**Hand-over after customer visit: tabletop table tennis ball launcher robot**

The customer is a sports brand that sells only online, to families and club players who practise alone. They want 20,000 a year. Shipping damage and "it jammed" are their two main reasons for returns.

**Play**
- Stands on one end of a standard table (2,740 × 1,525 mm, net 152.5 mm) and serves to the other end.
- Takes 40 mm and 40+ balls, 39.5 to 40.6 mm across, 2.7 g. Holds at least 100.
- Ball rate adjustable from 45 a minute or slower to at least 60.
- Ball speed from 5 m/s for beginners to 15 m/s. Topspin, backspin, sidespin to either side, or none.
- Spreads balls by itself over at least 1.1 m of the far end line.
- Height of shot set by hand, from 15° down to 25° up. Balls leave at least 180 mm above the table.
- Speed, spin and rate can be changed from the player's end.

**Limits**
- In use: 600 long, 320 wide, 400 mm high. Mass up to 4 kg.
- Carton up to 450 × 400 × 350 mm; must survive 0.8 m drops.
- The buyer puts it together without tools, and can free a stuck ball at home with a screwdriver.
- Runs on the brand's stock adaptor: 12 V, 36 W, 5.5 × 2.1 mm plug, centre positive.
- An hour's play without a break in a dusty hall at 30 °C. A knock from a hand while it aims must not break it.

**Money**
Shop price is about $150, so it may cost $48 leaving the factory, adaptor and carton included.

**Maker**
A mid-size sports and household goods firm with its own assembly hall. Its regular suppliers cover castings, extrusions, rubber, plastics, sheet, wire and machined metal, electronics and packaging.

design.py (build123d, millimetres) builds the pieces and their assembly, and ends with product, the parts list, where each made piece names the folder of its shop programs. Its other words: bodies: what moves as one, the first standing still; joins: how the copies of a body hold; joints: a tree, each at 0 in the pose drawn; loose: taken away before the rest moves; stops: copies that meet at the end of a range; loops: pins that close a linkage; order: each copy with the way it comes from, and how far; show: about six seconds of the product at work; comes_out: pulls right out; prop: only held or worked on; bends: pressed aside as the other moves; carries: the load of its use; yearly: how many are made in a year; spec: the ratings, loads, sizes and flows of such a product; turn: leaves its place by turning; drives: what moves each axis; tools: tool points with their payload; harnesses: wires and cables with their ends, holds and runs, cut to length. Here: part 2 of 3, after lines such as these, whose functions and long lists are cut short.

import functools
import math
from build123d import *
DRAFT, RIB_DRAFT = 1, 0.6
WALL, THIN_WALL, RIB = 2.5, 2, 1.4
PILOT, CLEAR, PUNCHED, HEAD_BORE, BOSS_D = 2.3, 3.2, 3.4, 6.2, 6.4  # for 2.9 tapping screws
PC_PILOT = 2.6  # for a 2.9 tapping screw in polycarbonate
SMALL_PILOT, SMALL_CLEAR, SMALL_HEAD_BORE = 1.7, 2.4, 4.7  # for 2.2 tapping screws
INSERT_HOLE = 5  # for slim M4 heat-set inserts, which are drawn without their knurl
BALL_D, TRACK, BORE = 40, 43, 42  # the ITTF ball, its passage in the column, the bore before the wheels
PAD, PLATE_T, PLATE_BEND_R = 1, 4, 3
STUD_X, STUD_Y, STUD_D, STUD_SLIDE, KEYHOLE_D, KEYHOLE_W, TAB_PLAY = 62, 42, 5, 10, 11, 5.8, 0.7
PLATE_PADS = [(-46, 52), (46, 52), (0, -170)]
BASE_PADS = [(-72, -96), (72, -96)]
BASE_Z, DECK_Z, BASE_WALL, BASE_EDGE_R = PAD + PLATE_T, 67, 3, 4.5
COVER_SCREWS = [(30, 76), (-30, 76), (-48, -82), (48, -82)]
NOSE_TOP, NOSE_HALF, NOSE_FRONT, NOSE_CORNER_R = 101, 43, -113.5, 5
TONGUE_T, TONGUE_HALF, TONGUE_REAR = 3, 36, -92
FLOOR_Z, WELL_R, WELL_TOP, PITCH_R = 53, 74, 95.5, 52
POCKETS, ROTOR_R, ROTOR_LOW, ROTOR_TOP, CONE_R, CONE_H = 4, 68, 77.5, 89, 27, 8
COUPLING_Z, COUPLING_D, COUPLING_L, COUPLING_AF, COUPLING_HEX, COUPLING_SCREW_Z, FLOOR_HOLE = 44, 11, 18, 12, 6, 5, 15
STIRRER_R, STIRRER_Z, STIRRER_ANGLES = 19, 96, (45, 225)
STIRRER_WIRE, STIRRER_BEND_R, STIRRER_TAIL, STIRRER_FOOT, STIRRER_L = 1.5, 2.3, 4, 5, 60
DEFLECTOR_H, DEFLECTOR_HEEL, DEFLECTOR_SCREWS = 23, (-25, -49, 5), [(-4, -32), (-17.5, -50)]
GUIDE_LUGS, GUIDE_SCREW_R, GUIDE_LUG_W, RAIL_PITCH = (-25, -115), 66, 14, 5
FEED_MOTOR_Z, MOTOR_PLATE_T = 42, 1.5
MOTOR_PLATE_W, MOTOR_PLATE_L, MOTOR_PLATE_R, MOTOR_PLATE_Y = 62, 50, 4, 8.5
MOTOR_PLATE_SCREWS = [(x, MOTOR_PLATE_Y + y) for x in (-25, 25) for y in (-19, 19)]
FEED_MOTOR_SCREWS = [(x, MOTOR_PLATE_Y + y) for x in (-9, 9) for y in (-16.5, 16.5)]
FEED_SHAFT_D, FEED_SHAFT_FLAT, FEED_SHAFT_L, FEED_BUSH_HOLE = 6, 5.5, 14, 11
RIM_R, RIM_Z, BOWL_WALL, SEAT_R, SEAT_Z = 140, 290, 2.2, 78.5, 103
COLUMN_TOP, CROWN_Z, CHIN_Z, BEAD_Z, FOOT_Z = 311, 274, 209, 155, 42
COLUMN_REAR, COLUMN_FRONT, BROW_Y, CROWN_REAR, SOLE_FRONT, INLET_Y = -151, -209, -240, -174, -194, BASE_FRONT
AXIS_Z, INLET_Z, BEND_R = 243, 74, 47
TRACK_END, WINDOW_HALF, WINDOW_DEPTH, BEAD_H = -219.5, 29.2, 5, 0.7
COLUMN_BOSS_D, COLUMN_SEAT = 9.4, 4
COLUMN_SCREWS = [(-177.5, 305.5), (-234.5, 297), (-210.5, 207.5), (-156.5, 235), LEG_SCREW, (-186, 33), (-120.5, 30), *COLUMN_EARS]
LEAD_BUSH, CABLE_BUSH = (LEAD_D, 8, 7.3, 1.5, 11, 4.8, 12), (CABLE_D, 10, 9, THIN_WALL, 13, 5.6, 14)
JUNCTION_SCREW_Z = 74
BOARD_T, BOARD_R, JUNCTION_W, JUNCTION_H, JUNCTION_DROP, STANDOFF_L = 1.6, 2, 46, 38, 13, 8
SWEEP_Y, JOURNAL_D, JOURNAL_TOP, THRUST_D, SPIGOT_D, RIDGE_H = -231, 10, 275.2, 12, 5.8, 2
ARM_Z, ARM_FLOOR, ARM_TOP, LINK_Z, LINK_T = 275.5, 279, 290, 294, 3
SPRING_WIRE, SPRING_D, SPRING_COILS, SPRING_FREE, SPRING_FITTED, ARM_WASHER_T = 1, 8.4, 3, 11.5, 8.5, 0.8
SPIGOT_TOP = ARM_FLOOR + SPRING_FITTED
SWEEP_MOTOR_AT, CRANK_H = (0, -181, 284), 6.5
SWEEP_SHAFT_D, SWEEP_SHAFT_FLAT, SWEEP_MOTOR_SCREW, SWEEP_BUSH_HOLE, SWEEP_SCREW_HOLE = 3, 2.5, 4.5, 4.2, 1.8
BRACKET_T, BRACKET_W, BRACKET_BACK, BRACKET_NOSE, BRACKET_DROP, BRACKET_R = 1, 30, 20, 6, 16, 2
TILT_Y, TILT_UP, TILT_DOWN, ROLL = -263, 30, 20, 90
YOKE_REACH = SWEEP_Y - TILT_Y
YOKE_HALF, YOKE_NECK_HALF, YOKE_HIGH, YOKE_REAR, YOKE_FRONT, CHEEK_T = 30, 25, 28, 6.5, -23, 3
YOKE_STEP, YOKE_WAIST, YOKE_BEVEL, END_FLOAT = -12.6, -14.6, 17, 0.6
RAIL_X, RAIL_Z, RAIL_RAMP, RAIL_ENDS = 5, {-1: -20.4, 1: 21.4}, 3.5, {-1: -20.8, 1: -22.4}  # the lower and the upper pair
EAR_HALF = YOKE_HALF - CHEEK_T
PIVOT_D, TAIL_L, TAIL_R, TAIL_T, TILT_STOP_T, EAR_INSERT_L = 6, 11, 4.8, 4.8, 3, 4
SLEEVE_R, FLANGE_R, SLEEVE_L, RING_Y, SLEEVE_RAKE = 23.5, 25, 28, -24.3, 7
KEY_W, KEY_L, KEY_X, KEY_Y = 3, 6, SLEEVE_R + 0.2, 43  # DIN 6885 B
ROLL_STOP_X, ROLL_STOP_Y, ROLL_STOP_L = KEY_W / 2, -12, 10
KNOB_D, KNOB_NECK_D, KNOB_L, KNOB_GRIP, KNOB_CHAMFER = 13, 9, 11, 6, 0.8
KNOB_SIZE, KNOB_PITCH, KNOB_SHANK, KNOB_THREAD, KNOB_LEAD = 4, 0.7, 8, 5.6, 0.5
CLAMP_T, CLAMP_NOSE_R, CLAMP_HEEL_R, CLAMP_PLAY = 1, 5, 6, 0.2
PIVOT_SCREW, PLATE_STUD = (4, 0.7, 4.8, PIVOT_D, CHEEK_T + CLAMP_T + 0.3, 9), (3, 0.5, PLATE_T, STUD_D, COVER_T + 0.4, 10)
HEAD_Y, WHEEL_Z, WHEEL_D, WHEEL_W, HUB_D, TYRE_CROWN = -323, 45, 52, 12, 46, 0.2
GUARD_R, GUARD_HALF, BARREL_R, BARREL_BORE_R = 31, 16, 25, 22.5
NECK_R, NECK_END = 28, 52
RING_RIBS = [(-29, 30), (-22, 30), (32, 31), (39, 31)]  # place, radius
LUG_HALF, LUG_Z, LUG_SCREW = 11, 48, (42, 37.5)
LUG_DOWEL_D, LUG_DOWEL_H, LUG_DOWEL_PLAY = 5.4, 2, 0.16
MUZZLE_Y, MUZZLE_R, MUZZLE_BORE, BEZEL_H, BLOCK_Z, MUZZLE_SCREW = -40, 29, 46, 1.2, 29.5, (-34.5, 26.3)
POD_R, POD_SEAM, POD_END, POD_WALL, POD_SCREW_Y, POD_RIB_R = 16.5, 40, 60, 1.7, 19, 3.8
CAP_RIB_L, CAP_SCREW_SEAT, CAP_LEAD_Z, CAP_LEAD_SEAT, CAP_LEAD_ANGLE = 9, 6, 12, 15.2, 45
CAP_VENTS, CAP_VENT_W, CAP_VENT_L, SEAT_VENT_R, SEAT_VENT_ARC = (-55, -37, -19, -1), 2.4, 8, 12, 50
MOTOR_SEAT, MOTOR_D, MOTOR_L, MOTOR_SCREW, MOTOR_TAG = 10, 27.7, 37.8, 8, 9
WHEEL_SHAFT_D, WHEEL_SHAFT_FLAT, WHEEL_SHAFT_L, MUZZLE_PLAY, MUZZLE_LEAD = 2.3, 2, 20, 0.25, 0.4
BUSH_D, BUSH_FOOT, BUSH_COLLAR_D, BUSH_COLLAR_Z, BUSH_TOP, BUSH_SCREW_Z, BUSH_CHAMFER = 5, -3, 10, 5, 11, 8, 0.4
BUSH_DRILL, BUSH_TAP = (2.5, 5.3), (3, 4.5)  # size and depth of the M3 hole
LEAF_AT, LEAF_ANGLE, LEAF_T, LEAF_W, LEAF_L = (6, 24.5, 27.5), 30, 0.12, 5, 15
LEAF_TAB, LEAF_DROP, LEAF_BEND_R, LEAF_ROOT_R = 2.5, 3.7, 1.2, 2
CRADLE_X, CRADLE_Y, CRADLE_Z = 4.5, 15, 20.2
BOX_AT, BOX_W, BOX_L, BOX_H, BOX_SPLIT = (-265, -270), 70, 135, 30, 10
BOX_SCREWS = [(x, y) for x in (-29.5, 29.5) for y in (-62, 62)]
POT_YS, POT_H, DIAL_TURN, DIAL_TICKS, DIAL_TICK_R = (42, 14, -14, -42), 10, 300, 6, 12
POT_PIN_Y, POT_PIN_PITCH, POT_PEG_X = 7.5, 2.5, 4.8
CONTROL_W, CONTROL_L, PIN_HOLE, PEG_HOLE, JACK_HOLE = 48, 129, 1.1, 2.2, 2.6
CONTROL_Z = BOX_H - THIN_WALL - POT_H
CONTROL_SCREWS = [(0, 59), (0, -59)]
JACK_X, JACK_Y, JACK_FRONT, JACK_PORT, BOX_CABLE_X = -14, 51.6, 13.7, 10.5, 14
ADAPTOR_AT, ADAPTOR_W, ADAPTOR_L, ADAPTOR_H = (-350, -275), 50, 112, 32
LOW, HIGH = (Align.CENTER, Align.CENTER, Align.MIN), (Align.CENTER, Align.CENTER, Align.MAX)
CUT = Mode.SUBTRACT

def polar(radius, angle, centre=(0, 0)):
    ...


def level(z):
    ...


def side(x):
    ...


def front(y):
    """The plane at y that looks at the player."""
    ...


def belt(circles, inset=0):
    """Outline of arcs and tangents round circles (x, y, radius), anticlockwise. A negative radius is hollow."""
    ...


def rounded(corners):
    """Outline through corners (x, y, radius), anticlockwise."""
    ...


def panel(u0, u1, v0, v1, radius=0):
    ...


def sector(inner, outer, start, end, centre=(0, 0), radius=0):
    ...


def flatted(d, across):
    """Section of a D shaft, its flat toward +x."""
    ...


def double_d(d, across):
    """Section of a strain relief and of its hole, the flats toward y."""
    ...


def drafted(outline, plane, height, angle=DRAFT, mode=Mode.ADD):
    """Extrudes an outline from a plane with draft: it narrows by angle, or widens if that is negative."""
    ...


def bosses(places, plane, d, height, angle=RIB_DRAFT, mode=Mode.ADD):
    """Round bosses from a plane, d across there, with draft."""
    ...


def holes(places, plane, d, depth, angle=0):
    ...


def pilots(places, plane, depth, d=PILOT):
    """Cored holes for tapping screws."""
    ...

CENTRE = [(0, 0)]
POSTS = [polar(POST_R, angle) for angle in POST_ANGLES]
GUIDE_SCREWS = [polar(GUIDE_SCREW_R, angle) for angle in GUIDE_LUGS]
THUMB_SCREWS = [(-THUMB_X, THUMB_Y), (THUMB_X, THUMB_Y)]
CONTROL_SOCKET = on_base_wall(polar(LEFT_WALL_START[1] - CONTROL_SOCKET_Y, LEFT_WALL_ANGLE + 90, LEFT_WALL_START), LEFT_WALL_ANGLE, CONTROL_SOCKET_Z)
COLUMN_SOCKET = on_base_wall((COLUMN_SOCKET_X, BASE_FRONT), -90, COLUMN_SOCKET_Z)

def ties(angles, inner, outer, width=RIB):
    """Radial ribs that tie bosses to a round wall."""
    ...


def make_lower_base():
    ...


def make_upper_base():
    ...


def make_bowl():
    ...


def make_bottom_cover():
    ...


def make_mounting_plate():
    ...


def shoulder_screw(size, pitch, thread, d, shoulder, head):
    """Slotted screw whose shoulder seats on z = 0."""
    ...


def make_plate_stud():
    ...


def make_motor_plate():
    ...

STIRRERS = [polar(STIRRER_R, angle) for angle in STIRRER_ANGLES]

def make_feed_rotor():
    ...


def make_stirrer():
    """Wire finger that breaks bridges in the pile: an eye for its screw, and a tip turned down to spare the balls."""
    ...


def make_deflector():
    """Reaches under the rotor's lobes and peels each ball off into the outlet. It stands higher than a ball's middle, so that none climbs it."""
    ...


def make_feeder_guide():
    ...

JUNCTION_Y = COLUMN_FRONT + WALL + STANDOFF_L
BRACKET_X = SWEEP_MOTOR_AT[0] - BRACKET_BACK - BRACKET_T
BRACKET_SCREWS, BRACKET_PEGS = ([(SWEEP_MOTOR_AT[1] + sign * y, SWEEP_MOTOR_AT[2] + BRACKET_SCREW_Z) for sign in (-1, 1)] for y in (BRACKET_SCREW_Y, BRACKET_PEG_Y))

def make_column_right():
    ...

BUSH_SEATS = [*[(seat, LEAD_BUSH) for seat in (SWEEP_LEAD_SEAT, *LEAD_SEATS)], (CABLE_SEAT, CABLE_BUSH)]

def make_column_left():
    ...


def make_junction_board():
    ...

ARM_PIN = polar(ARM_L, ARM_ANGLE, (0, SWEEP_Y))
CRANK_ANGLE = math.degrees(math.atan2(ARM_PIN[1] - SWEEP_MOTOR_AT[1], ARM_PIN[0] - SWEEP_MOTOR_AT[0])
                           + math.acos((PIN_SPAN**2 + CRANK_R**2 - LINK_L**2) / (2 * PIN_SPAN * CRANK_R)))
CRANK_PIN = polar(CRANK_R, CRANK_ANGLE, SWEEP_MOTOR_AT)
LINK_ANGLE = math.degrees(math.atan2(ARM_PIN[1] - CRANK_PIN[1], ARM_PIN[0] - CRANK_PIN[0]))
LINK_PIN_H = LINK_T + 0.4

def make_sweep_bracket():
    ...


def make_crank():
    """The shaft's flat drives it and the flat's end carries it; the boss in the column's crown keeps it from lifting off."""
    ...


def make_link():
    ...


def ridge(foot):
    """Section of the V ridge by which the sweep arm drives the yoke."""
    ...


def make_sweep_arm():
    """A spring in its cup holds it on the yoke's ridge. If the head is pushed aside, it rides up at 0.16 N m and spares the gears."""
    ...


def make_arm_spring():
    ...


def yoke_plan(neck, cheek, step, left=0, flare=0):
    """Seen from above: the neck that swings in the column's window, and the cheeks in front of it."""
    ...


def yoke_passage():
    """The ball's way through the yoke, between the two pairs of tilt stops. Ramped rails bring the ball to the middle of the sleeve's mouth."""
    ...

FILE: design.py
def make_yoke():
    shoulder, top, pivot = JOURNAL_TOP - AXIS_Z, SPIGOT_TOP - AXIS_Z, (-YOKE_REACH, 0)
    outline = belt([(YOKE_REAR - 1, 1 - YOKE_HIGH, 1), (YOKE_REAR - 1, YOKE_HIGH - 1, 1), (YOKE_FRONT + 0.5, YOKE_HIGH - 1, 1),
                    (*pivot, 7.4), (YOKE_FRONT + 0.5, 1 - YOKE_HIGH, 1)])
    with BuildPart() as yoke:
        for sign in (-1, 1):
            drafted(outline, Plane.YZ, sign * (YOKE_HALF + 1), RIB_DRAFT)
        drafted(yoke_plan(YOKE_NECK_HALF, YOKE_HALF, YOKE_STEP), level(-40), 80, 0, Mode.INTERSECT)
        with BuildSketch():  # the rear corners clear the end of the column's track
            Polygon((RAIL_X + 2, YOKE_REAR), polar(25, -YOKE_BEVEL, (RAIL_X + 2, YOKE_REAR)), (YOKE_HALF, YOKE_REAR + 1), align=None)
            mirror(about=Plane.YZ)
        extrude(amount=40, both=True, mode=CUT)
        bosses([pivot], side(-YOKE_HALF), 2 * CLAMP_NOSE_R, -CLAMP_T, 10)
        for sign, collar, end in ((1, WINDOW_HALF - 0.1 - END_FLOAT, shoulder), (-1, CHIN_Z + WALL + 0.1 - AXIS_Z, CHIN_Z - AXIS_Z)):  # thrust collars and journals
            bosses(CENTRE, level(collar), THRUST_D, sign * (YOKE_HIGH - 1) - collar, 0)
            bosses(CENTRE, level(sign * YOKE_HIGH), JOURNAL_D, end - sign * YOKE_HIGH, 0)
        with BuildPart():
            bosses(CENTRE, level(shoulder), JOURNAL_D, RIDGE_H, 0)
            drafted(ridge(shoulder), side(-JOURNAL_D), 2 * JOURNAL_D, 0, Mode.INTERSECT)
        bosses(CENTRE, level(shoulder), SPIGOT_D, top - shoulder, 0)
        chamfer(yoke.edges().group_by(Axis.Z)[-1] + yoke.edges().group_by(Axis.Z)[0], 0.4)
        add(yoke_passage(), mode=CUT)
        pilots(CENTRE, level(top), YOKE_HIGH - 1 - top, PC_PILOT)
        holes(CENTRE, level(CHIN_Z - AXIS_Z), JOURNAL_D / 2, 7, DRAFT)
        for sign in (-1, 1):
            holes([pivot], Plane.YZ, PIVOT_D + 0.25, sign * (YOKE_HALF + CLAMP_T))
        half, over = KNOB_SIZE / 2 + CLAMP_PLAY, 12  # curved slot for the knob's screw, longer than the stops allow
        drafted(sector(TAIL_L - half, TAIL_L + half, -TILT_UP - over, TILT_DOWN + over, pivot, KNOB_SIZE / 2), side(EAR_HALF), CHEEK_T, -DRAFT, CUT)
    return yoke.part


SLEEVE_MOUTH = front(0).rotated((SLEEVE_RAKE, 0, 0))  # raked, so that its lower lip stays near the yoke's rails when the head is raised
EAR_INSERTS = [(-1, 0), (1, 0), (1, TAIL_L)]  # side, place


def sleeve_bore():
    """Widens toward the column in one taper, without a step for a ball to climb."""
    with BuildPart() as bore:
        with BuildSketch():
            Polygon((0, -SLEEVE_L - 1), (BORE / 2 - 0.3, -SLEEVE_L - 1), (BORE / 2 + 0.8, 0), (EAR_HALF - TAIL_T, 20), (0, 20), align=None)
        revolve(axis=Axis.Y)
    return bore.part


def make_tilt_sleeve():
    with BuildPart() as sleeve:
        bosses(CENTRE, front(5), 2 * SLEEVE_R, SLEEVE_L + 5, 0)
        split(bisect_by=SLEEVE_MOUTH)
        with BuildSketch():  # flanges on both sides of the head's lip and of the O-ring
            for y in (-5.8, -10.6, RING_Y + 3.2, RING_Y - 1.1):
                Polygon((SLEEVE_R - 0.5, y), (SLEEVE_R - 0.5, y - 2.1), (FLANGE_R, y - 1.9), (FLANGE_R, y - 0.2), align=None)
        revolve(axis=Axis.Y)
        for z in (SLEEVE_R - 1, 0.2 - FLANGE_R):  # roll stops, which the key in the head's neck meets
            drafted(panel(ROLL_STOP_X, ROLL_STOP_X + 2, z, z + 2.3), front(ROLL_STOP_Y), ROLL_STOP_L, 0)
        for sign in (-1, 1):  # ears, each with a tail for the tilt stops; the knob clamps the right tail
            drafted(belt([(0, 0, 6.2), (TAIL_L, 0, TAIL_R - 0.05)]), side(sign * EAR_HALF), -sign * 8, -RIB_DRAFT)
        add(sleeve_bore(), mode=CUT)
        for sign, y in EAR_INSERTS:
            holes([(y, 0)], side(sign * EAR_HALF), INSERT_HOLE, -sign * 8, RIB_DRAFT)
    return sleeve.part


CLAMP_CIRCLES = [(0, 0, CLAMP_NOSE_R), (0, TAIL_L, CLAMP_HEEL_R)]
CLAMP_HOLES = [((0, 0), PIVOT_D + CLAMP_PLAY), ((0, TAIL_L), KNOB_SIZE + CLAMP_PLAY)]


def make_clamp_plate():
    """Swings with the sleeve, so that the knob grips the cheek on both faces, 11 mm off the pivot: 0.3 N m on the knob holds about 1.3 N m."""
    with BuildPart() as plate:
        drafted(belt(CLAMP_CIRCLES), Plane.XY, CLAMP_T, 0)
        for place, d in CLAMP_HOLES:
            holes([place], Plane.XY, d, CLAMP_T)
    return plate.part


def make_pivot_screw():
    return shoulder_screw(*PIVOT_SCREW)


def make_tilt_knob():
    grip, shank = KNOB_L - KNOB_GRIP, KNOB_SIZE / 2
    with BuildPart() as knob:
        with BuildSketch(Plane.XZ):
            Polygon((0, -KNOB_SHANK), (shank - KNOB_LEAD, -KNOB_SHANK), (shank, KNOB_LEAD - KNOB_SHANK), (shank, 0), (KNOB_NECK_D / 2, 0),
                    (KNOB_NECK_D / 2, grip - (KNOB_D - KNOB_NECK_D) / 2), (KNOB_D / 2, grip), (KNOB_D / 2, KNOB_L - KNOB_CHAMFER), (KNOB_D / 2 - KNOB_CHAMFER, KNOB_L), (0, KNOB_L), align=None)
        revolve(axis=Axis.Z)
    return knob.part


# ---------------------------------------------------------------- head

POD_SCREWS = [(-POD_SCREW_Y, WHEEL_Z), (POD_SCREW_Y, WHEEL_Z)]
MOTOR_SCREWS = [(-MOTOR_SCREW, WHEEL_Z), (MOTOR_SCREW, WHEEL_Z)]
MUZZLE_SCREWS = [MUZZLE_SCREW, (MUZZLE_SCREW[0], -MUZZLE_SCREW[1])]
LUG_SCREWS = [LUG_SCREW, (LUG_SCREW[0], -LUG_SCREW[1])]
SHELL_FRONT = MUZZLE_Y + WALL


@functools.cache
def guard_body(inset):
    """Both wheel guards and the lugs behind them, on one side of the seam."""
    with BuildPart() as lugs:
        drafted(panel(0, NECK_END - 0.5 - inset, inset - LUG_Z, LUG_Z - inset, 13 - inset), Plane.YZ, LUG_HALF - inset)
        if not inset:
            fillet(lugs.edges().group_by(Axis.X)[-1], 1.5)
    with BuildPart() as body:
        drafted(belt([(0, -WHEEL_Z, GUARD_R), (0, WHEEL_Z, GUARD_R)], inset), Plane.YZ, GUARD_HALF - inset)
        fillet(body.edges().group_by(Axis.X)[-1], 3.5 - inset)
        add(lugs.part)
    return body.part


def barrel_bore(grow=0):
    with BuildPart() as bore:
        with BuildSketch():
            Polygon((0, SHELL_FRONT - 1), (BARREL_BORE_R + grow, SHELL_FRONT - 1), (BARREL_BORE_R + grow, GUARD_R + 0.7), (FLANGE_R + 0.2 + grow, GUARD_R + 0.7),
                    (FLANGE_R + 0.2 + grow, NECK_END - WALL), (SLEEVE_R + 0.2 + grow, NECK_END - WALL), (SLEEVE_R + 0.2 + grow, NECK_END + 1), (0, NECK_END + 1), align=None)
        revolve(axis=Axis.Y)
    return bore.part.rotate(Axis.Y, 180)


def make_head_shell():
    """Half the head, with the seat and the tube of one motor. The second copy is turned half round the barrel."""
    with BuildPart() as room:
        add(guard_body(THIN_WALL))
        for y, z in ((SHELL_FRONT + THIN_WALL, BARREL_BORE_R + 0.1), (MUZZLE_SCREW[0] + 2.7, BLOCK_Z - THIN_WALL)):  # hollow of the spigot
            drafted(panel(y, 5 - GUARD_R, -z, z), Plane.YZ, GUARD_HALF - THIN_WALL)
        drafted(panel(GUARD_R - 1.8, NECK_END, -NECK_R + 0.5, NECK_R - 0.5), Plane.YZ, GUARD_HALF, -DRAFT, CUT)
        for z in (BARREL_BORE_R + 0.3, -BARREL_BORE_R - 0.3 - RIB):  # roof and floor of the muzzle
            drafted(panel(SHELL_FRONT, -19, z, z + RIB), Plane.YZ, GUARD_HALF, -RIB_DRAFT, CUT)
        holes(LUG_SCREWS, Plane.YZ, 8.6, LUG_HALF, -DRAFT)
        holes([(0, WHEEL_Z)], side(MOTOR_SEAT - THIN_WALL), 2 * POD_R, 8, -DRAFT)
        # seat of the ball spring, with a ledge that sets its angle
        drafted(belt([(*LEAF_AT[1:], 2.2), (GUARD_R - 2, LEAF_AT[2] + 1, 1)]), side(LEAF_AT[0]), GUARD_HALF, -RIB_DRAFT, CUT)
        ledge = polar(LEAF_TAB + 0.85, LEAF_ANGLE, LEAF_AT[1:])
        drafted(belt([(*polar(reach, LEAF_ANGLE + 90, ledge), 0.8) for reach in (-LEAF_TAB, 1)]), side(LEAF_AT[0] - 1), GUARD_HALF, -RIB_DRAFT, CUT)
    with BuildPart() as shell:
        bosses(CENTRE, front(GUARD_R), 2 * BARREL_R, GUARD_R - SHELL_FRONT, 0)
        bosses(CENTRE, front(NECK_END), 2 * NECK_R, NECK_END - GUARD_R + 1, 0)
        drafted(panel(SHELL_FRONT, NECK_END, -40, 40), Plane.YZ, 40, RIB_DRAFT, Mode.INTERSECT)
        add(guard_body(0))
        bosses([(0, WHEEL_Z)], side(POD_SEAM), 2 * POD_R, GUARD_HALF - POD_SEAM, -RIB_DRAFT)
        drafted(belt([(y, z, POD_RIB_R) for y, z in POD_SCREWS]), side(POD_SEAM), GUARD_HALF - POD_SEAM, -RIB_DRAFT)
        drafted(panel(SHELL_FRONT, 4 - GUARD_R, -BLOCK_Z, BLOCK_Z), Plane.YZ, GUARD_HALF, RIB_DRAFT)  # spigot for the muzzle ring
        for y, radius in RING_RIBS:
            with BuildPart():
                drafted(panel(y - 1.3, y + 1.3, -40, 40), Plane.YZ, 35)
                foot = GUARD_HALF - 4 if y < 0 else LUG_HALF - 3
                drafted(belt([(foot, -radius - 2, 1), (0, 0, radius), (foot, radius + 2, 1)]), front(y + 2), 4, 0, Mode.INTERSECT)
        add(room.part, mode=CUT)
        with BuildPart(mode=CUT):
            add(barrel_bore())
            drafted(panel(-20, GUARD_R - 1, -RIB / 2, RIB / 2), side(BORE / 2), 5, -10, CUT)  # rail that centres the ball on the tyres
        for z in (CRADLE_Z, -CRADLE_Z - RIB):  # ledges that carry the waiting ball up to the tyres
            drafted(panel(CRADLE_Y, GUARD_R, z, z + RIB), side(CRADLE_X), GUARD_HALF - CRADLE_X - 1, -RIB_DRAFT)
        holes([(0, WHEEL_Z)], side(MOTOR_SEAT), 2 * (POD_R - POD_WALL), POD_SEAM - MOTOR_SEAT, -RIB_DRAFT)
        holes([(0, WHEEL_Z)], side(MOTOR_SEAT), 10.1, -THIN_WALL)
        holes(MOTOR_SCREWS, side(MOTOR_SEAT), 2.8, -THIN_WALL)
        for angle in range(45, 360, 90):  # the wheel draws air from the cap's vents along the motor and through these windows
            drafted(sector(SEAT_VENT_R, POD_R - POD_WALL - 0.1, angle - SEAT_VENT_ARC / 2, angle + SEAT_VENT_ARC / 2, (0, WHEEL_Z), 0.8), side(MOTOR_SEAT), -THIN_WALL, 0, CUT)
        pilots(POD_SCREWS, side(POD_SEAM), -8, SMALL_PILOT)
        holes(POD_SCREWS, side(POD_SEAM - 8), 3.8, GUARD_HALF - THIN_WALL + 8 - POD_SEAM, -RIB_DRAFT)
        pilots(MUZZLE_SCREWS, side(GUARD_HALF), -8, SMALL_PILOT)
        holes(MUZZLE_SCREWS, Plane.YZ, 3, GUARD_HALF - 8, DRAFT)
        pilots([LEAF_AT[1:]], side(LEAF_AT[0]), 8, SMALL_PILOT)
        # one lug's boss nests in the other shell's: they line up the wheels and take the ball's squeeze off the screws
        bosses(LUG_SCREWS[:1], Plane.YZ, LUG_DOWEL_D, -LUG_DOWEL_H, 3)
        holes(LUG_SCREWS[1:], Plane.YZ, LUG_DOWEL_D + LUG_DOWEL_PLAY, LUG_DOWEL_H + 0.3, 3)
        pilots(LUG_SCREWS[:1], side(-LUG_DOWEL_H), LUG_DOWEL_H + LUG_HALF - 1.5)
        holes(LUG_SCREWS[1:], Plane.YZ, CLEAR, LUG_HALF)
        holes(LUG_SCREWS[1:], side(LUG_HALF - 2.5), HEAD_BORE, 6, -DRAFT)
        # pocket for the key that ends the roll; only the left shell's is filled
        drafted(panel(KEY_Y - KEY_L / 2 - 0.1, KEY_Y + KEY_L / 2 + 0.1, -KEY_W / 2 - 0.1, KEY_W / 2 + 0.1), side(KEY_X + KEY_W), -KEY_W, -RIB_DRAFT, CUT)
    return shell.part


def muzzle_outline(grow, flats=WALL):
    with BuildSketch() as outline:
        Circle(BARREL_R + grow)
        RectangleRounded(2 * (GUARD_HALF + min(grow, flats)), 2 * (BLOCK_Z + min(grow, WALL)), min(grow, 2))
    return outline.sketch


def make_muzzle_ring():
    """The flats of its pocket seat on both head shells under the screws, and keep the seam shut."""
    depth = -GUARD_R - 0.2 - MUZZLE_Y
    with BuildPart() as ring:
        drafted(muzzle_outline(MUZZLE_R - BARREL_R), front(MUZZLE_Y + depth), depth - BEZEL_H)
        bosses(CENTRE, front(MUZZLE_Y + BEZEL_H), 2 * MUZZLE_R - 0.6, BEZEL_H, 15)
        drafted(muzzle_outline(MUZZLE_PLAY, flats=0), front(SHELL_FRONT), -depth, -RIB_DRAFT, CUT)
        chamfer(ring.faces().sort_by(Axis.Y)[-1].inner_wires()[0].edges(), MUZZLE_LEAD)
        holes(CENTRE, front(SHELL_FRONT), MUZZLE_BORE - 1, WALL, -10)
        with BuildSketch(front(MUZZLE_Y)):  # ticks that the head's roll is read by
            with PolarLocations((MUZZLE_BORE / 2 + MUZZLE_R) / 2 - 0.2, 8):
                Rectangle(3, 1)
        extrude(amount=-0.3, mode=CUT)
        holes(MUZZLE_SCREWS, side(-MUZZLE_R), SMALL_CLEAR, 2 * MUZZLE_R)
        for sign in (-1, 1):
            holes(MUZZLE_SCREWS, side(sign * (GUARD_HALF + THIN_WALL)), SMALL_HEAD_BORE, sign * 5)
    return ring.part


CAP_SCREWS = [polar(POD_SCREW_Y, CAP_LEAD_ANGLE + turn) for turn in (0, 180)]
CAP_SEAT = Plane((0, -CAP_LEAD_SEAT, CAP_LEAD_Z), x_dir=(1, 0, 0), z_dir=(0, -1, 0))


def cap_vents():
    return drafted(ties(CAP_VENTS, POD_R - 3, POD_R + 1, CAP_VENT_W), Plane.XY, CAP_VENT_L, DRAFT, Mode.PRIVATE)


def make_motor_cap():
    """Covers the motor's tags. It slides freely on the lead while that is soldered; the strain relief goes in last."""
    length = POD_END - POD_SEAM
    cord, hole, flats, wall, head, *lengths = LEAD_BUSH
    with BuildPart() as cap:
        bosses(CENTRE, Plane.XY, 2 * POD_R, length)
        fillet(cap.edges().group_by(Axis.Z)[-1], 1.5)
        drafted(belt([(x, y, POD_RIB_R) for x, y in CAP_SCREWS]), Plane.XY, CAP_RIB_L, RIB_DRAFT)
        bosses([(0, 0.5 - POD_R)], Plane.XY, 5, CAP_RIB_L)  # ridge from the rim to the lead
        with BuildPart(mode=CUT):
            bosses(CENTRE, Plane.XY, 2 * (POD_R - POD_WALL), length - POD_WALL)
            drafted(panel(-POD_R, POD_R, -POD_R, wall - CAP_LEAD_SEAT - 0.05), level(CAP_LEAD_Z - head / 2 - 1), length, -RIB_DRAFT, CUT)
        holes(CAP_SCREWS, Plane.XY, SMALL_CLEAR + 0.2, CAP_SCREW_SEAT, RIB_DRAFT)
        holes(CAP_SCREWS, level(CAP_SCREW_SEAT), SMALL_HEAD_BORE - 0.2, length, -RIB_DRAFT)
        holes(CENTRE, CAP_SEAT, head + 0.4, 5, -DRAFT)
        drafted(double_d(hole, flats), CAP_SEAT, -wall - 1, 0, CUT)
        add(cap_vents(), mode=CUT)
    return cap.part


def wheel_rim():
    """The hub's outside, crowned so that it draws both ways and keys the tyre."""
    return rounded([(0, -WHEEL_W / 2, 0), (HUB_D / 2 - 0.4, -WHEEL_W / 2, 0), (HUB_D / 2, 0, 0), (HUB_D / 2 - 0.4, WHEEL_W / 2, 0), (0, WHEEL_W / 2, 0)])


def make_wheel_bush():
    """Its shank is knurled, and the hub is moulded over it; a set screw in its collar bears on the flat of the motor's shaft."""
    bore, shank, collar = WHEEL_SHAFT_D / 2, BUSH_D / 2, BUSH_COLLAR_D / 2
    with BuildPart() as bush:
        with BuildSketch(Plane.XZ):
            Polygon((bore, BUSH_FOOT + BUSH_CHAMFER), (bore + BUSH_CHAMFER, BUSH_FOOT), (shank - BUSH_CHAMFER, BUSH_FOOT), (shank, BUSH_FOOT + BUSH_CHAMFER),
                    (shank, BUSH_COLLAR_Z), (collar, BUSH_COLLAR_Z), (collar, BUSH_TOP), (bore, BUSH_TOP), align=None)
        revolve(axis=Axis.Z)
        for d, depth in (BUSH_DRILL, BUSH_TAP):
            holes([(0, BUSH_SCREW_Z)], side(collar), d, -depth)
    return bush.part


def make_wheel_hub():
    boss, rim = BUSH_D / 2 + THIN_WALL, HUB_D / 2 - THIN_WALL
    with BuildPart() as hub:
        with BuildSketch(Plane.XZ):
            add(wheel_rim())
            for sign, end in ((1, BUSH_COLLAR_Z), (-1, BUSH_FOOT + 1)):  # dished from both sides
                dish = [(0, end, 0), (boss - 0.1, end, 0), (boss, sign, 0.8), (rim - 0.1, sign, 0.8), (rim + 0.1, sign * WHEEL_W / 2, 0), (0, sign * WHEEL_W / 2, 0)]
                add(rounded(dish[::sign]), mode=CUT)
        revolve(axis=Axis.Z)
        holes(CENTRE, level(-WHEEL_W / 2), BUSH_D, WHEEL_W)
    return hub.part


def make_tyre():
    """The tread is one smooth crown; the mould's seam and gate lie on a side face."""
    edge, half = WHEEL_D / 2 - TYRE_CROWN, WHEEL_W / 2
    with BuildPart() as tyre:
        with BuildSketch(Plane.XZ):
            with BuildLine():
                ThreePointArc((edge, -half), (WHEEL_D / 2, 0), (edge, half))
                Polyline((edge, half), (5, half), (5, -half), (edge, -half))
            make_face()
            add(wheel_rim(), mode=CUT)
        revolve(axis=Axis.Z)
    return tyre.part


LEAF_EYE = [(LEAF_TAB, LEAF_TAB, 1.5), (-LEAF_TAB, LEAF_TAB, 1.5)]
LEAF_NEAR, LEAF_FAR = LEAF_AT[0] - LEAF_W / 2, LEAF_AT[0] + LEAF_W / 2
LEAF_BLADE = [(LEAF_TAB, LEAF_NEAR, LEAF_ROOT_R), (LEAF_L, LEAF_NEAR, 1.5), (LEAF_L, LEAF_FAR, 1.5), (-LEAF_TAB, LEAF_FAR, 1)]


def make_ball_spring():
    """Leaf that holds the leading ball back from the tyres until the next one pushes it through; its round root then bears about 470 MPa."""
    outer = LEAF_BEND_R + LEAF_T
    with BuildPart() as leaf:
        with BuildSketch():
            add(rounded([(-LEAF_TAB, outer - LEAF_DROP, 0), (LEAF_TAB, outer - LEAF_DROP, 0), *LEAF_EYE]))
            Circle(SMALL_CLEAR / 2, mode=CUT)
        extrude(amount=LEAF_T)
        with BuildSketch(Plane.YZ):
            add(sector(LEAF_BEND_R, outer, 180, 270, (outer - LEAF_DROP, outer)))
        extrude(amount=LEAF_TAB, both=True)
        with BuildSketch(front(-LEAF_DROP)):
            add(rounded([(-LEAF_TAB, outer, 0), (LEAF_TAB, outer, 0), *LEAF_BLADE]))
        extrude(amount=-LEAF_T)
    return leaf.part


# ---------------------------------------------------------------- controller

BOX_PORTS = [Location((JACK_X, BOX_SPLIT)) * Circle(JACK_PORT / 2), Location((BOX_CABLE_X, BOX_SPLIT)) * double_d(*CABLE_BUSH[1:3])]


def box_body(height, inset):
    """One shell of the controller as a solid, from the seam up or down."""
    with BuildPart() as body:
        drafted(panel(inset - BOX_W / 2, BOX_W / 2 - inset, inset - BOX_L / 2, BOX_L / 2 - inset, 4 - inset), level(BOX_SPLIT), height - math.copysign(inset, height), 1.5)
        fillet(body.edges().group_by(Axis.Z)[-1 if height > 0 else 0], 2.5 - inset)
    return body.part


def make_controller_top():
    roof = BOX_H - THIN_WALL
    with BuildPart() as top:
        add(box_body(BOX_H - BOX_SPLIT, 0))
        with BuildPart(mode=CUT):
            add(box_body(BOX_H - BOX_SPLIT, THIN_WALL))
            for x, y in BOX_SCREWS:  # bosses, tied into the corners
                drafted(belt([(x, y, 2.9), (x + math.copysign(4, x), y + math.copysign(4, y), 0.7)]), level(BOX_SPLIT), BOX_H, -RIB_DRAFT, CUT)
            holes(CONTROL_SCREWS, level(CONTROL_Z), BOSS_D, POT_H, -DRAFT)
        bosses(BOX_SCREWS, level(BOX_SPLIT), 5, -1.3, 10)
        pilots(BOX_SCREWS, level(BOX_SPLIT - 2), roof - BOX_SPLIT + 1)
        pilots(CONTROL_SCREWS, level(CONTROL_Z), POT_H)
        holes([(0, y) for y in POT_YS], level(roof), 7.5, THIN_WALL)
        with BuildSketch(level(BOX_H)):  # ticks that the dials are read by
            with Locations(*[(0, y) for y in POT_YS]):
                with PolarLocations(DIAL_TICK_R, DIAL_TICKS, -DIAL_TURN / 2, DIAL_TURN, endpoint=True):
                    Rectangle(2.4, 0.8)
        extrude(amount=-0.3, mode=CUT)
        for port in BOX_PORTS:
            drafted(port, front(BOX_L / 2 + 1), 4, 0, CUT)
    return top.part


def make_controller_bottom():
    with BuildPart() as bottom:
        add(box_body(-BOX_SPLIT, 0))
        with BuildPart(mode=CUT):
            add(box_body(-BOX_SPLIT, THIN_WALL))
            holes(BOX_SCREWS, level(BOX_SPLIT), COLUMN_BOSS_D, -BOX_SPLIT, -DRAFT)
        holes(BOX_SCREWS, level(BOX_SPLIT), 5.2, -1.5, 10)
        holes(BOX_SCREWS, Plane.XY, CLEAR, BOX_SPLIT)
        holes(BOX_SCREWS, level(BOX_SPLIT - COLUMN_SEAT), HEAD_BORE, -BOX_SPLIT, -DRAFT)
        for port in BOX_PORTS:
            drafted(port, front(BOX_L / 2 + 1), 4, 0, CUT)
    return bottom.part


POT_PINS = [(k * POT_PIN_PITCH, -POT_PIN_Y) for k in (-1, 0, 1)]
SWITCH_PINS = [(k * POT_PIN_PITCH, POT_PIN_Y) for k in (-1, 1)]
POT_PEGS = [(-POT_PEG_X, 0), (POT_PEG_X, 0)]
JACK_PINS = [(0, 0), (0, 6), (-4.7, 3)]  # centre pin, sleeve and switch of a PJ-102A, seen from the socket's side


def make_control_board():
    """Its parts face the floor of the box; the potentiometers stand on its back."""
    with BuildPart() as board:
        with BuildSketch():
            RectangleRounded(CONTROL_W, CONTROL_L, BOARD_R)
            with Locations(*CONTROL_SCREWS):
                Circle(CLEAR / 2, mode=CUT)
            for y in POT_YS:
                with Locations((0, y)):
                    with Locations(*POT_PINS, *(SWITCH_PINS if y == POT_YS[0] else [])):
                        Circle(PIN_HOLE / 2, mode=CUT)
                    with Locations(*POT_PEGS):
                        Circle(PEG_HOLE / 2, mode=CUT)
            with Locations(*[(x - JACK_X, y + JACK_Y) for x, y in JACK_PINS]):
                Circle(JACK_HOLE / 2, mode=CUT)
        extrude(amount=BOARD_T)
    return board.part


# ---------------------------------------------------------------- bought parts


def pan_screw(d, length, head, high, point):
    with BuildPart() as screw:
        with BuildSketch(Plane.XZ):
            add(rounded([(0, -length, 0), (d / 2 - point / 2, -length, 0), (d / 2, point - length, 0), (d / 2, 0, 0), (head / 2, 0, 0), (head / 2, high, high / 2), (0, high, 0)]))
        revolve(axis=Axis.Z)
        with Locations(Location((0, 0, high)), Location((0, 0, high), (0, 0, 90))):
            Box(head / 2, d / 4, high * 0.6, align=HIGH, mode=CUT)
    return screw.part


def make_tapping_screw(d=2.9, length=9.5):
    return pan_screw(d, length, 1.9 * d, 0.83 * d, 0.8 * d)


def make_machine_screw(d=3, length=5):
    """ISO 7045."""
    return pan_screw(d, length, *{1.6: (3.2, 1.3), 2.5: (5, 2.1), 3: (5.6, 2.4), 4: (8, 3.1)}[d], 0.12 * d)


def make_set_screw(length=4):
    """ISO 4026, M3."""
    with BuildPart() as screw:
        Cylinder(1.5, length, align=HIGH)
        chamfer(screw.edges().group_by(Axis.Z)[0], 0.36)
        with BuildSketch():
            RegularPolygon(0.75, 6, major_radius=False)
        extrude(amount=-1.2, mode=CUT)
    return screw.part


def make_link_screw():
    with BuildPart() as screw:
        add(make_tapping_screw(2.2, 6))
        Cylinder(3, 0.6, align=LOW)
    return screw.part


def ring(outer, inner, height):
    with BuildPart() as part:
        bosses(CENTRE, Plane.XY, outer, height, 0)
        holes(CENTRE, Plane.XY, inner, height)
    return part.part


def hexagon(across, bore, height):
    with BuildPart() as part:
        with BuildSketch():
            RegularPolygon(across / 2, 6, major_radius=False)
            Circle(bore / 2, mode=CUT)
        extrude(amount=height)
    return part.part


def make_pad(d=10, height=PAD):
    with BuildPart() as pad:
        Cone(0.42 * d, d / 2, height, align=HIGH)
    return pad.part


def make_thumb_screw():
    with BuildPart() as screw:
        Cylinder(2, 9, align=HIGH)
        Cylinder(4.2, 2, align=LOW)
        with BuildSketch(level(2)):
            Circle(5)
            with PolarLocations(5, 20):
                Circle(0.4, mode=CUT)
        extrude(amount=7)
    return screw.part


def make_key():
    with BuildPart() as key:
        Box(KEY_W, KEY_L, KEY_W, align=LOW)
    return key.part


def make_o_ring():
    with BuildPart() as part:
        Torus(SLEEVE_R + 1, 1)
    return part.part


def make_strain_relief(cord, hole, flats, wall, head, high, length):
    """Its two halves are closed on the cord, which their ridges kink and grip, and snap behind the wall. The head seats on z = 0."""
    tail, neck = length - high, wall + 0.1
    with BuildPart() as bush:
        Cylinder(hole / 2 - 0.1, neck, align=HIGH)
        with Locations((0, 0, -tail)):
            Cone(hole / 2 - 0.9, hole / 2 + 0.5, tail - neck, align=LOW)
        Box(2 * hole, flats - 0.2, 2 * length, mode=Mode.INTERSECT)
        drafted(double_d(head, flats + 2.4), Plane.XY, high, 0)
        fillet(bush.edges().group_by(Axis.Z)[-1], 0.8)
        holes(CENTRE, level(high), cord, -length)
        for y, z in ((0.5, -tail), (-0.5, -0.35 * tail), (0.5, 0.4 * high)):
            holes([(0, y)], level(z), cord, 0.4 * tail)
        Box(2 * hole, 0.3, tail, align=HIGH, mode=CUT)  # the split; one side of the head is the hinge
        Box(head, 0.3, high, align=(Align.MAX, Align.CENTER, Align.MIN), mode=CUT)
    return bush.part


def make_ball():
    with BuildPart() as ball:
        Sphere(BALL_D / 2)
    return ball.part


FEED_BOX_W, FEED_BOX_L, FEED_BOX_H, FEED_CAN_D, FEED_CAN_L = 32, 46, 25, 24.4, 31
FEED_CAN_END = MOTOR_PLATE_Y + FEED_BOX_L / 2 + FEED_CAN_L


def make_feed_motor():
    axis = [(0, -FEED_BOX_H / 2)]
    with BuildPart() as motor:
        with BuildSketch():
            with Locations((0, MOTOR_PLATE_Y)):
                RectangleRounded(FEED_BOX_W, FEED_BOX_L, 3)
        extrude(amount=-FEED_BOX_H)
        bosses(axis, front(FEED_CAN_END), FEED_CAN_D, FEED_CAN_L, 0)
        fillet(motor.edges().group_by(Axis.Y)[-1], 1.5)
        bosses(axis, front(FEED_CAN_END), 10, -2.4, 0)
        with Locations(*[(x, FEED_CAN_END + 2.5, -FEED_BOX_H / 2) for x in (-MOTOR_TAG, MOTOR_TAG)]):
            Box(0.4, 5, 2.8)
        Cylinder(5, 0.8, align=LOW)
        holes(CENTRE, level(1), FEED_SHAFT_D + 0.1, -21)
        holes(FEED_MOTOR_SCREWS, Plane.XY, 3, -5)
    return motor.part


def make_coupling():
    hexagon_z = COUPLING_L - COUPLING_HEX
    with BuildPart() as coupling:
        add(ring(COUPLING_D, FEED_SHAFT_D + 0.04, hexagon_z))
        with Locations((0, 0, hexagon_z)):
            add(hexagon(COUPLING_AF, 4, COUPLING_HEX))
        holes([(0, COUPLING_SCREW_Z)], Plane.YZ, 3, COUPLING_D)
    return coupling.part


def d_shaft(d, across, inside, plain, length):
    with BuildPart() as shaft:
        bosses(CENTRE, level(-inside), d, inside + length, 0)
        chamfer(shaft.edges().group_by(Axis.Z)[-1], d / 12)
        with Locations((across, 0, plain)):
            Box(d, d, length, align=LOW, mode=CUT)
    return shaft.part


def make_sweep_motor():
    """N20, its output at the origin."""
    with BuildPart() as motor:
        Box(10, 12, 2, align=HIGH)
        with Locations((0, 0, -8)):
            Box(10, 12, 1, align=HIGH)
        bosses([(3.9, 4.9), (-3.9, -4.9)], level(-1), 2, -7.5, 0)
        bosses([(1.8, -1.8)], level(-8), 5.8, 3, 0)
        bosses(CENTRE, level(-2), 7, -2.5, 0)
        with BuildSketch(level(-9)):
            Circle(6)
            Rectangle(10, 13, mode=Mode.INTERSECT)
        extrude(amount=-15)
        with Locations((0, -4, -24), (0, 4, -24)):
            Box(1.8, 0.4, 2, align=HIGH)
        Cylinder(2, 0.8, align=LOW)
        holes(CENTRE, level(1), SWEEP_SHAFT_D + 0.06, -5)
        holes([(0, -SWEEP_MOTOR_SCREW), (0, SWEEP_MOTOR_SCREW)], Plane.XY, 1.6, -2)
    return motor.part


def make_wheel_motor():
    """RS-385. A dot marks the plus tag, on +x."""
    with BuildPart() as motor:
        Cylinder(MOTOR_D / 2, MOTOR_L - 5.5, align=HIGH)
        fillet(motor.edges().group_by(Axis.Z)[-1], 0.9)
        Cylinder(MOTOR_D / 2 - 1, MOTOR_L, align=HIGH)
        bosses(CENTRE, level(2), 10, -MOTOR_L - 4, 0)
        with Locations((-MOTOR_TAG, 0, -MOTOR_L), (MOTOR_TAG, 0, -MOTOR_L)):
            Box(0.4, 2.8, 5, align=HIGH)
        holes([(MOTOR_TAG, -4)], level(-MOTOR_L), 2, 0.3)
        holes(CENTRE, level(2), WHEEL_SHAFT_D + 0.04, -12)
        holes([(-MOTOR_SCREW, 0), (MOTOR_SCREW, 0)], Plane.XY, 2.5, -4)
    return motor.part


def make_capacitor():
    """Ceramic disc, its legs spread to a motor's two tags."""
    with BuildPart() as capacitor:
        with Locations((0, 8.5, 0)):
            Cylinder(2.5, 2)
        fillet(capacitor.edges().filter_by(GeomType.CIRCLE), 0.7)
        with BuildSketch():
            Polygon((MOTOR_TAG - 0.2, -1), (MOTOR_TAG - 0.2, 3), (1.5, 8.3), (1.2, 7.9), (MOTOR_TAG - 0.7, 2.7), (MOTOR_TAG - 0.7, -1), align=None)
            mirror(about=Plane.YZ)
        extrude(amount=0.25, both=True)
    return capacitor.part


SOCKET_BACK, SOCKET_PIN_R, PLUG_L = 10, 2.7, 32


def socket_pins(count):
    return [polar(SOCKET_PIN_R, 90 + (k + 0.5) * 360 / count) for k in range(count)]


def make_socket(count=4):
    """GX12 panel socket; the back of the wall is at z = 0."""
    with BuildPart() as socket:
        bosses(CENTRE, level(-6.5), 12, 16, 0)
        chamfer(socket.edges().group_by(Axis.Z)[-1], 0.4)
        Cylinder(7.5, 2, align=HIGH)
        holes(CENTRE, level(1), 9.6, 9)
        with Locations((0, 4.8, 1)):
            Box(2.2, 1.2, 9, align=LOW, mode=CUT)
        bosses(socket_pins(count), level(-SOCKET_BACK), 0.9, 17.5, 0)
    return socket.part


def make_plug(count=4):
    """Moulded GX12 plug, as it sits in its socket."""
    with BuildPart() as plug:
        with BuildSketch(Plane.XZ):
            Polygon((0, 1), (4.7, 1), (4.7, 9.5), (6, 9.5), (6, 5.5), (7.5, 5.5), (7.5, 13), (6.2, 13), (6.2, 22), (4.5, 25), (3.5, PLUG_L), (0, PLUG_L), align=None)
        revolve(axis=Axis.Z)
        holes(socket_pins(count), level(1), 0.95, 7)
    return plug.part

def make_potentiometer(switch=False):
    pins = POT_PINS + (SWITCH_PINS if switch else [])
    with BuildPart() as pot:
        Box(9.5, 10.6, POT_H, align=LOW)
        fillet(pot.edges().filter_by(Axis.Z), 0.8)
        with Locations(*{(0, y * 0.75, 5) for x, y in pins}):
            Box(8.5, 4.6, 1.6)
        bosses(pins, level(-3.5), 0.8, 8.5, 0)
        with Locations(*[(x, y, -3.5) for x, y in POT_PEGS]):
            Box(0.8, 1.8, POT_H + 3.5, align=LOW)
        bosses(CENTRE, level(POT_H), 7, 5, 0)
        holes(CENTRE, level(POT_H - 2), 6.1, 7)
    return pot.part


def make_control_knob():
    with BuildPart() as knob:
        Cylinder(10, 16, align=LOW)
        chamfer(knob.edges().group_by(Axis.Z)[-1], 0.8)
        holes([polar(10.3, 9 + 18 * k) for k in range(20)], level(3), 2.4, 13)
        holes(CENTRE, Plane.XY, 16, 2.5)
        holes(CENTRE, Plane.XY, 6.1, 5.2)
        drafted(flatted(6, 4.5), Plane.XY, 12.5, 0, CUT)
        with Locations((5.5, 0, 16)):  # pointer
            Box(6, 1.2, 0.4, align=HIGH, mode=CUT)
    return knob.part


JACK_AXIS = 6.5


def make_jack():
    with BuildPart() as jack:
        with Locations((0, JACK_FRONT - 14.5 / 2, 0)):
            Box(9.6, 14.5, 11, align=LOW)
        holes([(0, JACK_AXIS)], front(JACK_FRONT), 5.6, 9.5)
        bosses([(0, JACK_AXIS)], front(JACK_FRONT - 1), 2, 8.5, 0)
        with Locations(*[Location((x, y, 0), (0, 0, 90 if x else 0)) for x, y in JACK_PINS]):
            Box(2.4, 0.4, 3.5, align=HIGH)
    return jack.part


DC_PLUG_L, CORD_BOSS_L = 28, 12


def make_dc_plug():
    with BuildPart() as plug:
        with BuildSketch(Plane.XZ):
            Polygon((0, -0.5), (1.05, -0.5), (1.05, -9.5), (2.75, -9.5), (2.75, 0), (4.6, 0), (4.6, 17), (2.6, DC_PLUG_L), (0, DC_PLUG_L), align=None)
        revolve(axis=Axis.Z)
    return plug.part


def make_adaptor():
    with BuildPart() as adaptor:
        Box(ADAPTOR_W, ADAPTOR_L, ADAPTOR_H, align=LOW)
        fillet(adaptor.edges(), 3)
        bosses([(0, ADAPTOR_H / 2)], front(ADAPTOR_L / 2), 9, -CORD_BOSS_L, 7)
        holes([(-4.3, ADAPTOR_H / 2), (4.3, ADAPTOR_H / 2)], front(-ADAPTOR_L / 2), 9, -16)  # IEC 60320 C8 inlet
    return adaptor.part


# ---------------------------------------------------------------- places

DOWN, RIGHT, LEFT, FORE, AFT = (180, 0, 0), (0, 90, 0), (0, -90, 0), (90, 0, 0), (-90, 0, 0)  # where a copy's z points
YOKE, SLEEVE, HEAD = Location((0, SWEEP_Y, AXIS_Z)), Location((0, TILT_Y, AXIS_Z)), Location((0, HEAD_Y, AXIS_Z))
HALVES = [HEAD, HEAD * Rot(0, 180, 0)]
WHEEL_MOTORS = [half * Location((MOTOR_SEAT, 0, WHEEL_Z), (0, -90, turn)) for half, turn in zip(HALVES, (-90, 90))]
CAPS = [half * Location((POD_SEAM, 0, WHEEL_Z), (0, 90, turn - CAP_LEAD_ANGLE)) for half, turn in zip(HALVES, (90, -90))]
CAP_BUSHES = [cap * CAP_SEAT.location for cap in CAPS]
LEAF = HEAD * Location(Plane(LEAF_AT, x_dir=(0, *polar(-1, LEAF_ANGLE)), z_dir=(-1, 0, 0)))
WHEELS = [motor * Location((0, 0, MOTOR_SEAT)) for motor in WHEEL_MOTORS]
FEED_MOTOR, SWEEP_MOTOR = Location((0, 0, FEED_MOTOR_Z)), Location(SWEEP_MOTOR_AT)
ROTOR = Rot(0, 0, GUIDE_LUGS[0])
COUPLING = ROTOR * Location((0, 0, COUPLING_Z))
SWEEP_BUSH, *FOOT_BUSHES, FOOT_CABLE_BUSH = (Location((-x, y, z), (0, -90, 90)) for (x, y, z), sizes in BUSH_SEATS)
EARS = [SLEEVE * Location((sign * EAR_HALF, y, 0), (0, sign * 90, 0)) for sign, y in EAR_INSERTS]
KNOB = EARS[2] * Location((0, 0, CHEEK_T + CLAMP_T))
JUNCTION = Location((0, JUNCTION_Y, JUNCTION_SCREW_Z), AFT)
BOX, ADAPTOR = Location((*BOX_AT, 0)), Location((*ADAPTOR_AT, 0))
CONTROL_BOARD = BOX * Location((0, 0, CONTROL_Z), (0, 180, 0))
POTS = [BOX * Location((0, y, CONTROL_Z)) for y in POT_YS]
BOX_BUSH = BOX * Location((BOX_CABLE_X, BOX_L / 2, BOX_SPLIT), AFT)
DC_PLUG = BOX * Location((JACK_X, JACK_Y + JACK_FRONT, CONTROL_Z - BOARD_T - JACK_AXIS), AFT)
BALL = HEAD * Location((0, 23, math.sqrt(BALL_D**2 / 4 - CRADLE_X**2) - CRADLE_Z))

if __name__ == "__main__":
    short_screw, screw, long_screw, post_screw = (make_tapping_screw(2.9, length) for length in (8, 9.5, 13, 32))
    small_screw, muzzle_screw, cap_screw = (make_tapping_screw(2.2, length) for length in (6.5, 9.5, 13))
    lug_screw, pivot_screw, ear_insert = make_tapping_screw(2.9, 16), make_pivot_screw(), ring(INSERT_HOLE, 4, -EAR_INSERT_L)
    m3_screw, m25_screw, m16_screw = make_machine_screw(3, 5), make_machine_screw(2.5, 5), make_machine_screw(1.6, 2.5)
    pad, foot, stud, stirrer, thumb_screw, link_screw = make_pad(), make_pad(12, BASE_Z), make_plate_stud(), make_stirrer(), make_thumb_screw(), make_link_screw()
    m4_insert, socket_nut, pot_nut = ring(INSERT_HOLE, 4, -6), hexagon(14, 12, 2), hexagon(10, 7, 2)
    lead_bush, cable_bush, capacitor = make_strain_relief(*LEAD_BUSH), make_strain_relief(*CABLE_BUSH), make_capacitor()
    head_shell, motor_cap, wheel_hub, tyre, wheel_motor = make_head_shell(), make_motor_cap(), make_wheel_hub(), make_tyre(), make_wheel_motor()
    wheel_shaft = d_shaft(WHEEL_SHAFT_D - 0.02, WHEEL_SHAFT_FLAT - 0.02, 10, MOTOR_SEAT + BUSH_COLLAR_Z, WHEEL_SHAFT_L)
    wheel_bush, wheel_screw = make_wheel_bush(), make_set_screw(4)
    potentiometer, pot_shaft, control_knob = make_potentiometer(), d_shaft(6, 4.5, 2, 8, 15), make_control_knob()
    assembly = Compound(children=[
        Location() * make_lower_base(),  # Lower base-1
        Location() * make_upper_base(),  # Upper base-1
        Location() * make_bowl(),  # Bowl-1
        *[Location((x, y, DECK_Z - BASE_WALL), DOWN) * post_screw for x, y in POSTS],  # Post screw
        *[Location((x, y, NOSE_TOP - TONGUE_T)) * m4_insert for x, y in THUMB_SCREWS],  # Base insert
        *[Location((x, y, NOSE_TOP)) * thumb_screw for x, y in THUMB_SCREWS],  # Thumb screw
        Location((0, 0, BASE_Z)) * make_bottom_cover(),  # Bottom cover-1
        *[Location((x, y, BASE_Z), DOWN) * screw for x, y in COVER_SCREWS],  # Cover screw
        Location((0, 0, PAD)) * make_mounting_plate(),  # Mounting plate-1
        *[Location((x, STUD_Y, BASE_Z)) * stud for x in (-STUD_X, STUD_X)],  # Plate stud
        *[Location((x, y, PAD)) * pad for x, y in PLATE_PADS],  # Plate pad
        *[Location((x, y, BASE_Z)) * foot for x, y in BASE_PADS],  # Base pad
        CONTROL_SOCKET * make_socket(5),  # Control socket-1
        CONTROL_SOCKET * make_plug(5),  # Control plug-1
        COLUMN_SOCKET * make_socket(4),  # Column socket-1
        COLUMN_SOCKET * make_plug(4),  # Column plug-1
        *[place * Location((0, 0, BASE_WALL)) * socket_nut for place in (CONTROL_SOCKET, COLUMN_SOCKET)],  # Socket nut
        FEED_MOTOR * make_feed_motor(),  # Feed motor-1
        FEED_MOTOR * ROTOR * d_shaft(FEED_SHAFT_D, FEED_SHAFT_FLAT, 20, COUPLING_Z - FEED_MOTOR_Z, FEED_SHAFT_L),  # Feed shaft-1
        FEED_MOTOR * Location((0, FEED_CAN_END + 1.5, -FEED_BOX_H / 2), FORE) * capacitor,  # Capacitor-1
        FEED_MOTOR * make_motor_plate(),  # Motor plate-1
        *[FEED_MOTOR * Location((x, y, MOTOR_PLATE_T)) * m3_screw for x, y in FEED_MOTOR_SCREWS],  # Feed motor screw
        *[FEED_MOTOR * Location((x, y, 0), DOWN) * short_screw for x, y in MOTOR_PLATE_SCREWS],  # Motor plate screw
        COUPLING * make_coupling(),  # Coupling-1
        COUPLING * Location((FEED_SHAFT_FLAT - FEED_SHAFT_D / 2 + 3, 0, COUPLING_SCREW_Z), RIGHT) * make_set_screw(3),  # Coupling screw-1
        ROTOR * make_feed_rotor(),  # Feed rotor-1
        Location((0, 0, ROTOR_TOP + CONE_H)) * make_machine_screw(4, 40),  # Rotor screw-1
        *[ROTOR * Location((x, y, STIRRER_Z), (0, 0, angle)) * stirrer for (x, y), angle in zip(STIRRERS, STIRRER_ANGLES)],  # Stirrer
        *[ROTOR * Location((x, y, STIRRER_Z + STIRRER_WIRE)) * short_screw for x, y in STIRRERS],  # Stirrer screw
        Location((0, 0, FLOOR_Z)) * make_deflector(),  # Deflector-1
        *[Location((x, y, FLOOR_Z + WALL)) * screw for x, y in DEFLECTOR_SCREWS],  # Deflector screw
        Location((0, 0, WELL_TOP)) * make_feeder_guide(),  # Feeder guide-1
        *[Location((x, y, SEAT_Z + THIN_WALL)) * short_screw for x, y in GUIDE_SCREWS],  # Guide screw
        Location() * make_column_right(),  # Column right-1
        Location() * make_column_left(),  # Column left-1
        *[Location((-COLUMN_SEAT, y, z), LEFT) * long_screw for y, z in COLUMN_SCREWS],  # Column screw
        JUNCTION * make_junction_board(),  # Junction board-1
        JUNCTION * hexagon(5.5, 3, -STANDOFF_L),  # Standoff-1
        JUNCTION * Location((0, 0, BOARD_T)) * m3_screw,  # Junction screw-1
        Location((0, COLUMN_FRONT, JUNCTION_SCREW_Z), FORE) * make_machine_screw(3, 6),  # Front screw-1
        *[place * lead_bush for place in (*CAP_BUSHES, SWEEP_BUSH, *FOOT_BUSHES)],  # Lead bush
        *[place * cable_bush for place in (FOOT_CABLE_BUSH, BOX_BUSH)],  # Cable bush
        SWEEP_MOTOR * make_sweep_bracket(),  # Sweep bracket-1
        *[Location((BRACKET_X + BRACKET_T, y, z), RIGHT) * short_screw for y, z in BRACKET_SCREWS],  # Bracket screw
        SWEEP_MOTOR * make_sweep_motor(),  # Sweep motor-1
        *[SWEEP_MOTOR * Location((0, y, BRACKET_T)) * m16_screw for y in (-SWEEP_MOTOR_SCREW, SWEEP_MOTOR_SCREW)],  # Sweep motor screw
        SWEEP_MOTOR * Rot(0, 0, CRANK_ANGLE) * d_shaft(SWEEP_SHAFT_D, SWEEP_SHAFT_FLAT, 4, 10 - CRANK_H, 10),  # Sweep shaft-1
        Location((*SWEEP_MOTOR_AT[:2], LINK_Z), (0, 0, CRANK_ANGLE)) * make_crank(),  # Crank-1
        Location((*CRANK_PIN, LINK_Z + 0.1), (0, 0, LINK_ANGLE)) * make_link(),  # Link-1
        *[Location((x, y, LINK_Z + LINK_PIN_H)) * link_screw for x, y in (CRANK_PIN, ARM_PIN)],  # Link screw
        Location((0, SWEEP_Y, ARM_TOP)) * make_sweep_arm(),  # Sweep arm-1
        Location((0, SWEEP_Y, ARM_FLOOR)) * make_arm_spring(),  # Arm spring-1
        Location((0, SWEEP_Y, SPIGOT_TOP)) * ring(9, 3.2, ARM_WASHER_T),  # Arm washer-1
        Location((0, SWEEP_Y, SPIGOT_TOP + ARM_WASHER_T)) * screw,  # Arm screw-1
        YOKE * make_yoke(),  # Yoke-1
        SLEEVE * make_tilt_sleeve(),  # Tilt sleeve-1
        *[place * ear_insert for place in EARS],  # Ear insert
        *[place * pivot_screw for place in EARS[:2]],  # Pivot screw
        SLEEVE * Location((YOKE_HALF, 0, 0), RIGHT) * make_clamp_plate(),  # Clamp plate-1
        KNOB * make_tilt_knob(),  # Tilt knob-1
        SLEEVE * Location((0, RING_Y, 0), FORE) * make_o_ring(),  # Friction ring-1
        *[half * head_shell for half in HALVES],  # Head shell
        *[half * Location((LUG_HALF - 2.5, *LUG_SCREWS[1]), RIGHT) * lug_screw for half in HALVES],  # Lug screw
        HALVES[1] * Location((KEY_X, KEY_Y, 0), RIGHT) * make_key(),  # Stop key-1
        HEAD * make_muzzle_ring(),  # Muzzle ring-1
        *[half * Location((GUARD_HALF + THIN_WALL, y, z), RIGHT) * muzzle_screw for half in HALVES for y, z in MUZZLE_SCREWS],  # Muzzle screw
        LEAF * make_ball_spring(),  # Ball spring-1
        LEAF * Location((0, 0, LEAF_T)) * small_screw,  # Spring screw-1
        *[place * wheel_motor for place in WHEEL_MOTORS],  # Wheel motor
        *[place * wheel_shaft for place in WHEEL_MOTORS],  # Wheel shaft
        *[place * Location((0, 0, -MOTOR_L - 1.5)) * capacitor for place in WHEEL_MOTORS],  # Capacitor
        *[place * Location((x, 0, THIN_WALL)) * m25_screw for place in WHEEL_MOTORS for x in (-MOTOR_SCREW, MOTOR_SCREW)],  # Wheel motor screw
        *[place * wheel_bush for place in WHEELS],  # Wheel bush
        *[place * Location((WHEEL_SHAFT_FLAT - WHEEL_SHAFT_D / 2 + 4, 0, BUSH_SCREW_Z), RIGHT) * wheel_screw for place in WHEELS],  # Wheel screw
        *[place * wheel_hub for place in WHEELS],  # Wheel hub
        *[place * tyre for place in WHEELS],  # Tyre
        *[place * motor_cap for place in CAPS],  # Motor cap
        *[place * Location((x, y, CAP_SCREW_SEAT)) * cap_screw for place in CAPS for x, y in CAP_SCREWS],  # Cap screw
        BALL * make_ball(),  # Ball-1
        BOX * make_controller_top(),  # Controller top-1
        BOX * make_controller_bottom(),  # Controller bottom-1
        *[BOX * Location((x, y, BOX_SPLIT - COLUMN_SEAT), DOWN) * long_screw for x, y in BOX_SCREWS],  # Controller screw
        CONTROL_BOARD * make_control_board(),  # Control board-1
        *[CONTROL_BOARD * Location((x, y, BOARD_T)) * screw for x, y in CONTROL_SCREWS],  # Board screw
        CONTROL_BOARD * Location((-JACK_X, JACK_Y, BOARD_T)) * make_jack(),  # DC socket-1
        POTS[0] * make_potentiometer(switch=True),  # Feed potentiometer-1
        POTS[0] * Location((0, 0, POT_H)) * pot_shaft,  # Feed dial shaft-1
        *[place * potentiometer for place in POTS[1:]],  # Potentiometer
        *[place * Location((0, 0, POT_H)) * pot_shaft for place in POTS[1:]],  # Dial shaft
        *[place * Location((0, 0, POT_H + THIN_WALL)) * pot_nut for place in POTS],  # Dial nut
        *[place * Location((0, 0, POT_H + THIN_WALL + 0.8)) * control_knob for place in POTS],  # Control knob
        DC_PLUG * make_dc_plug(),  # DC plug-1
        ADAPTOR * make_adaptor(),  # Adaptor-1
    ])
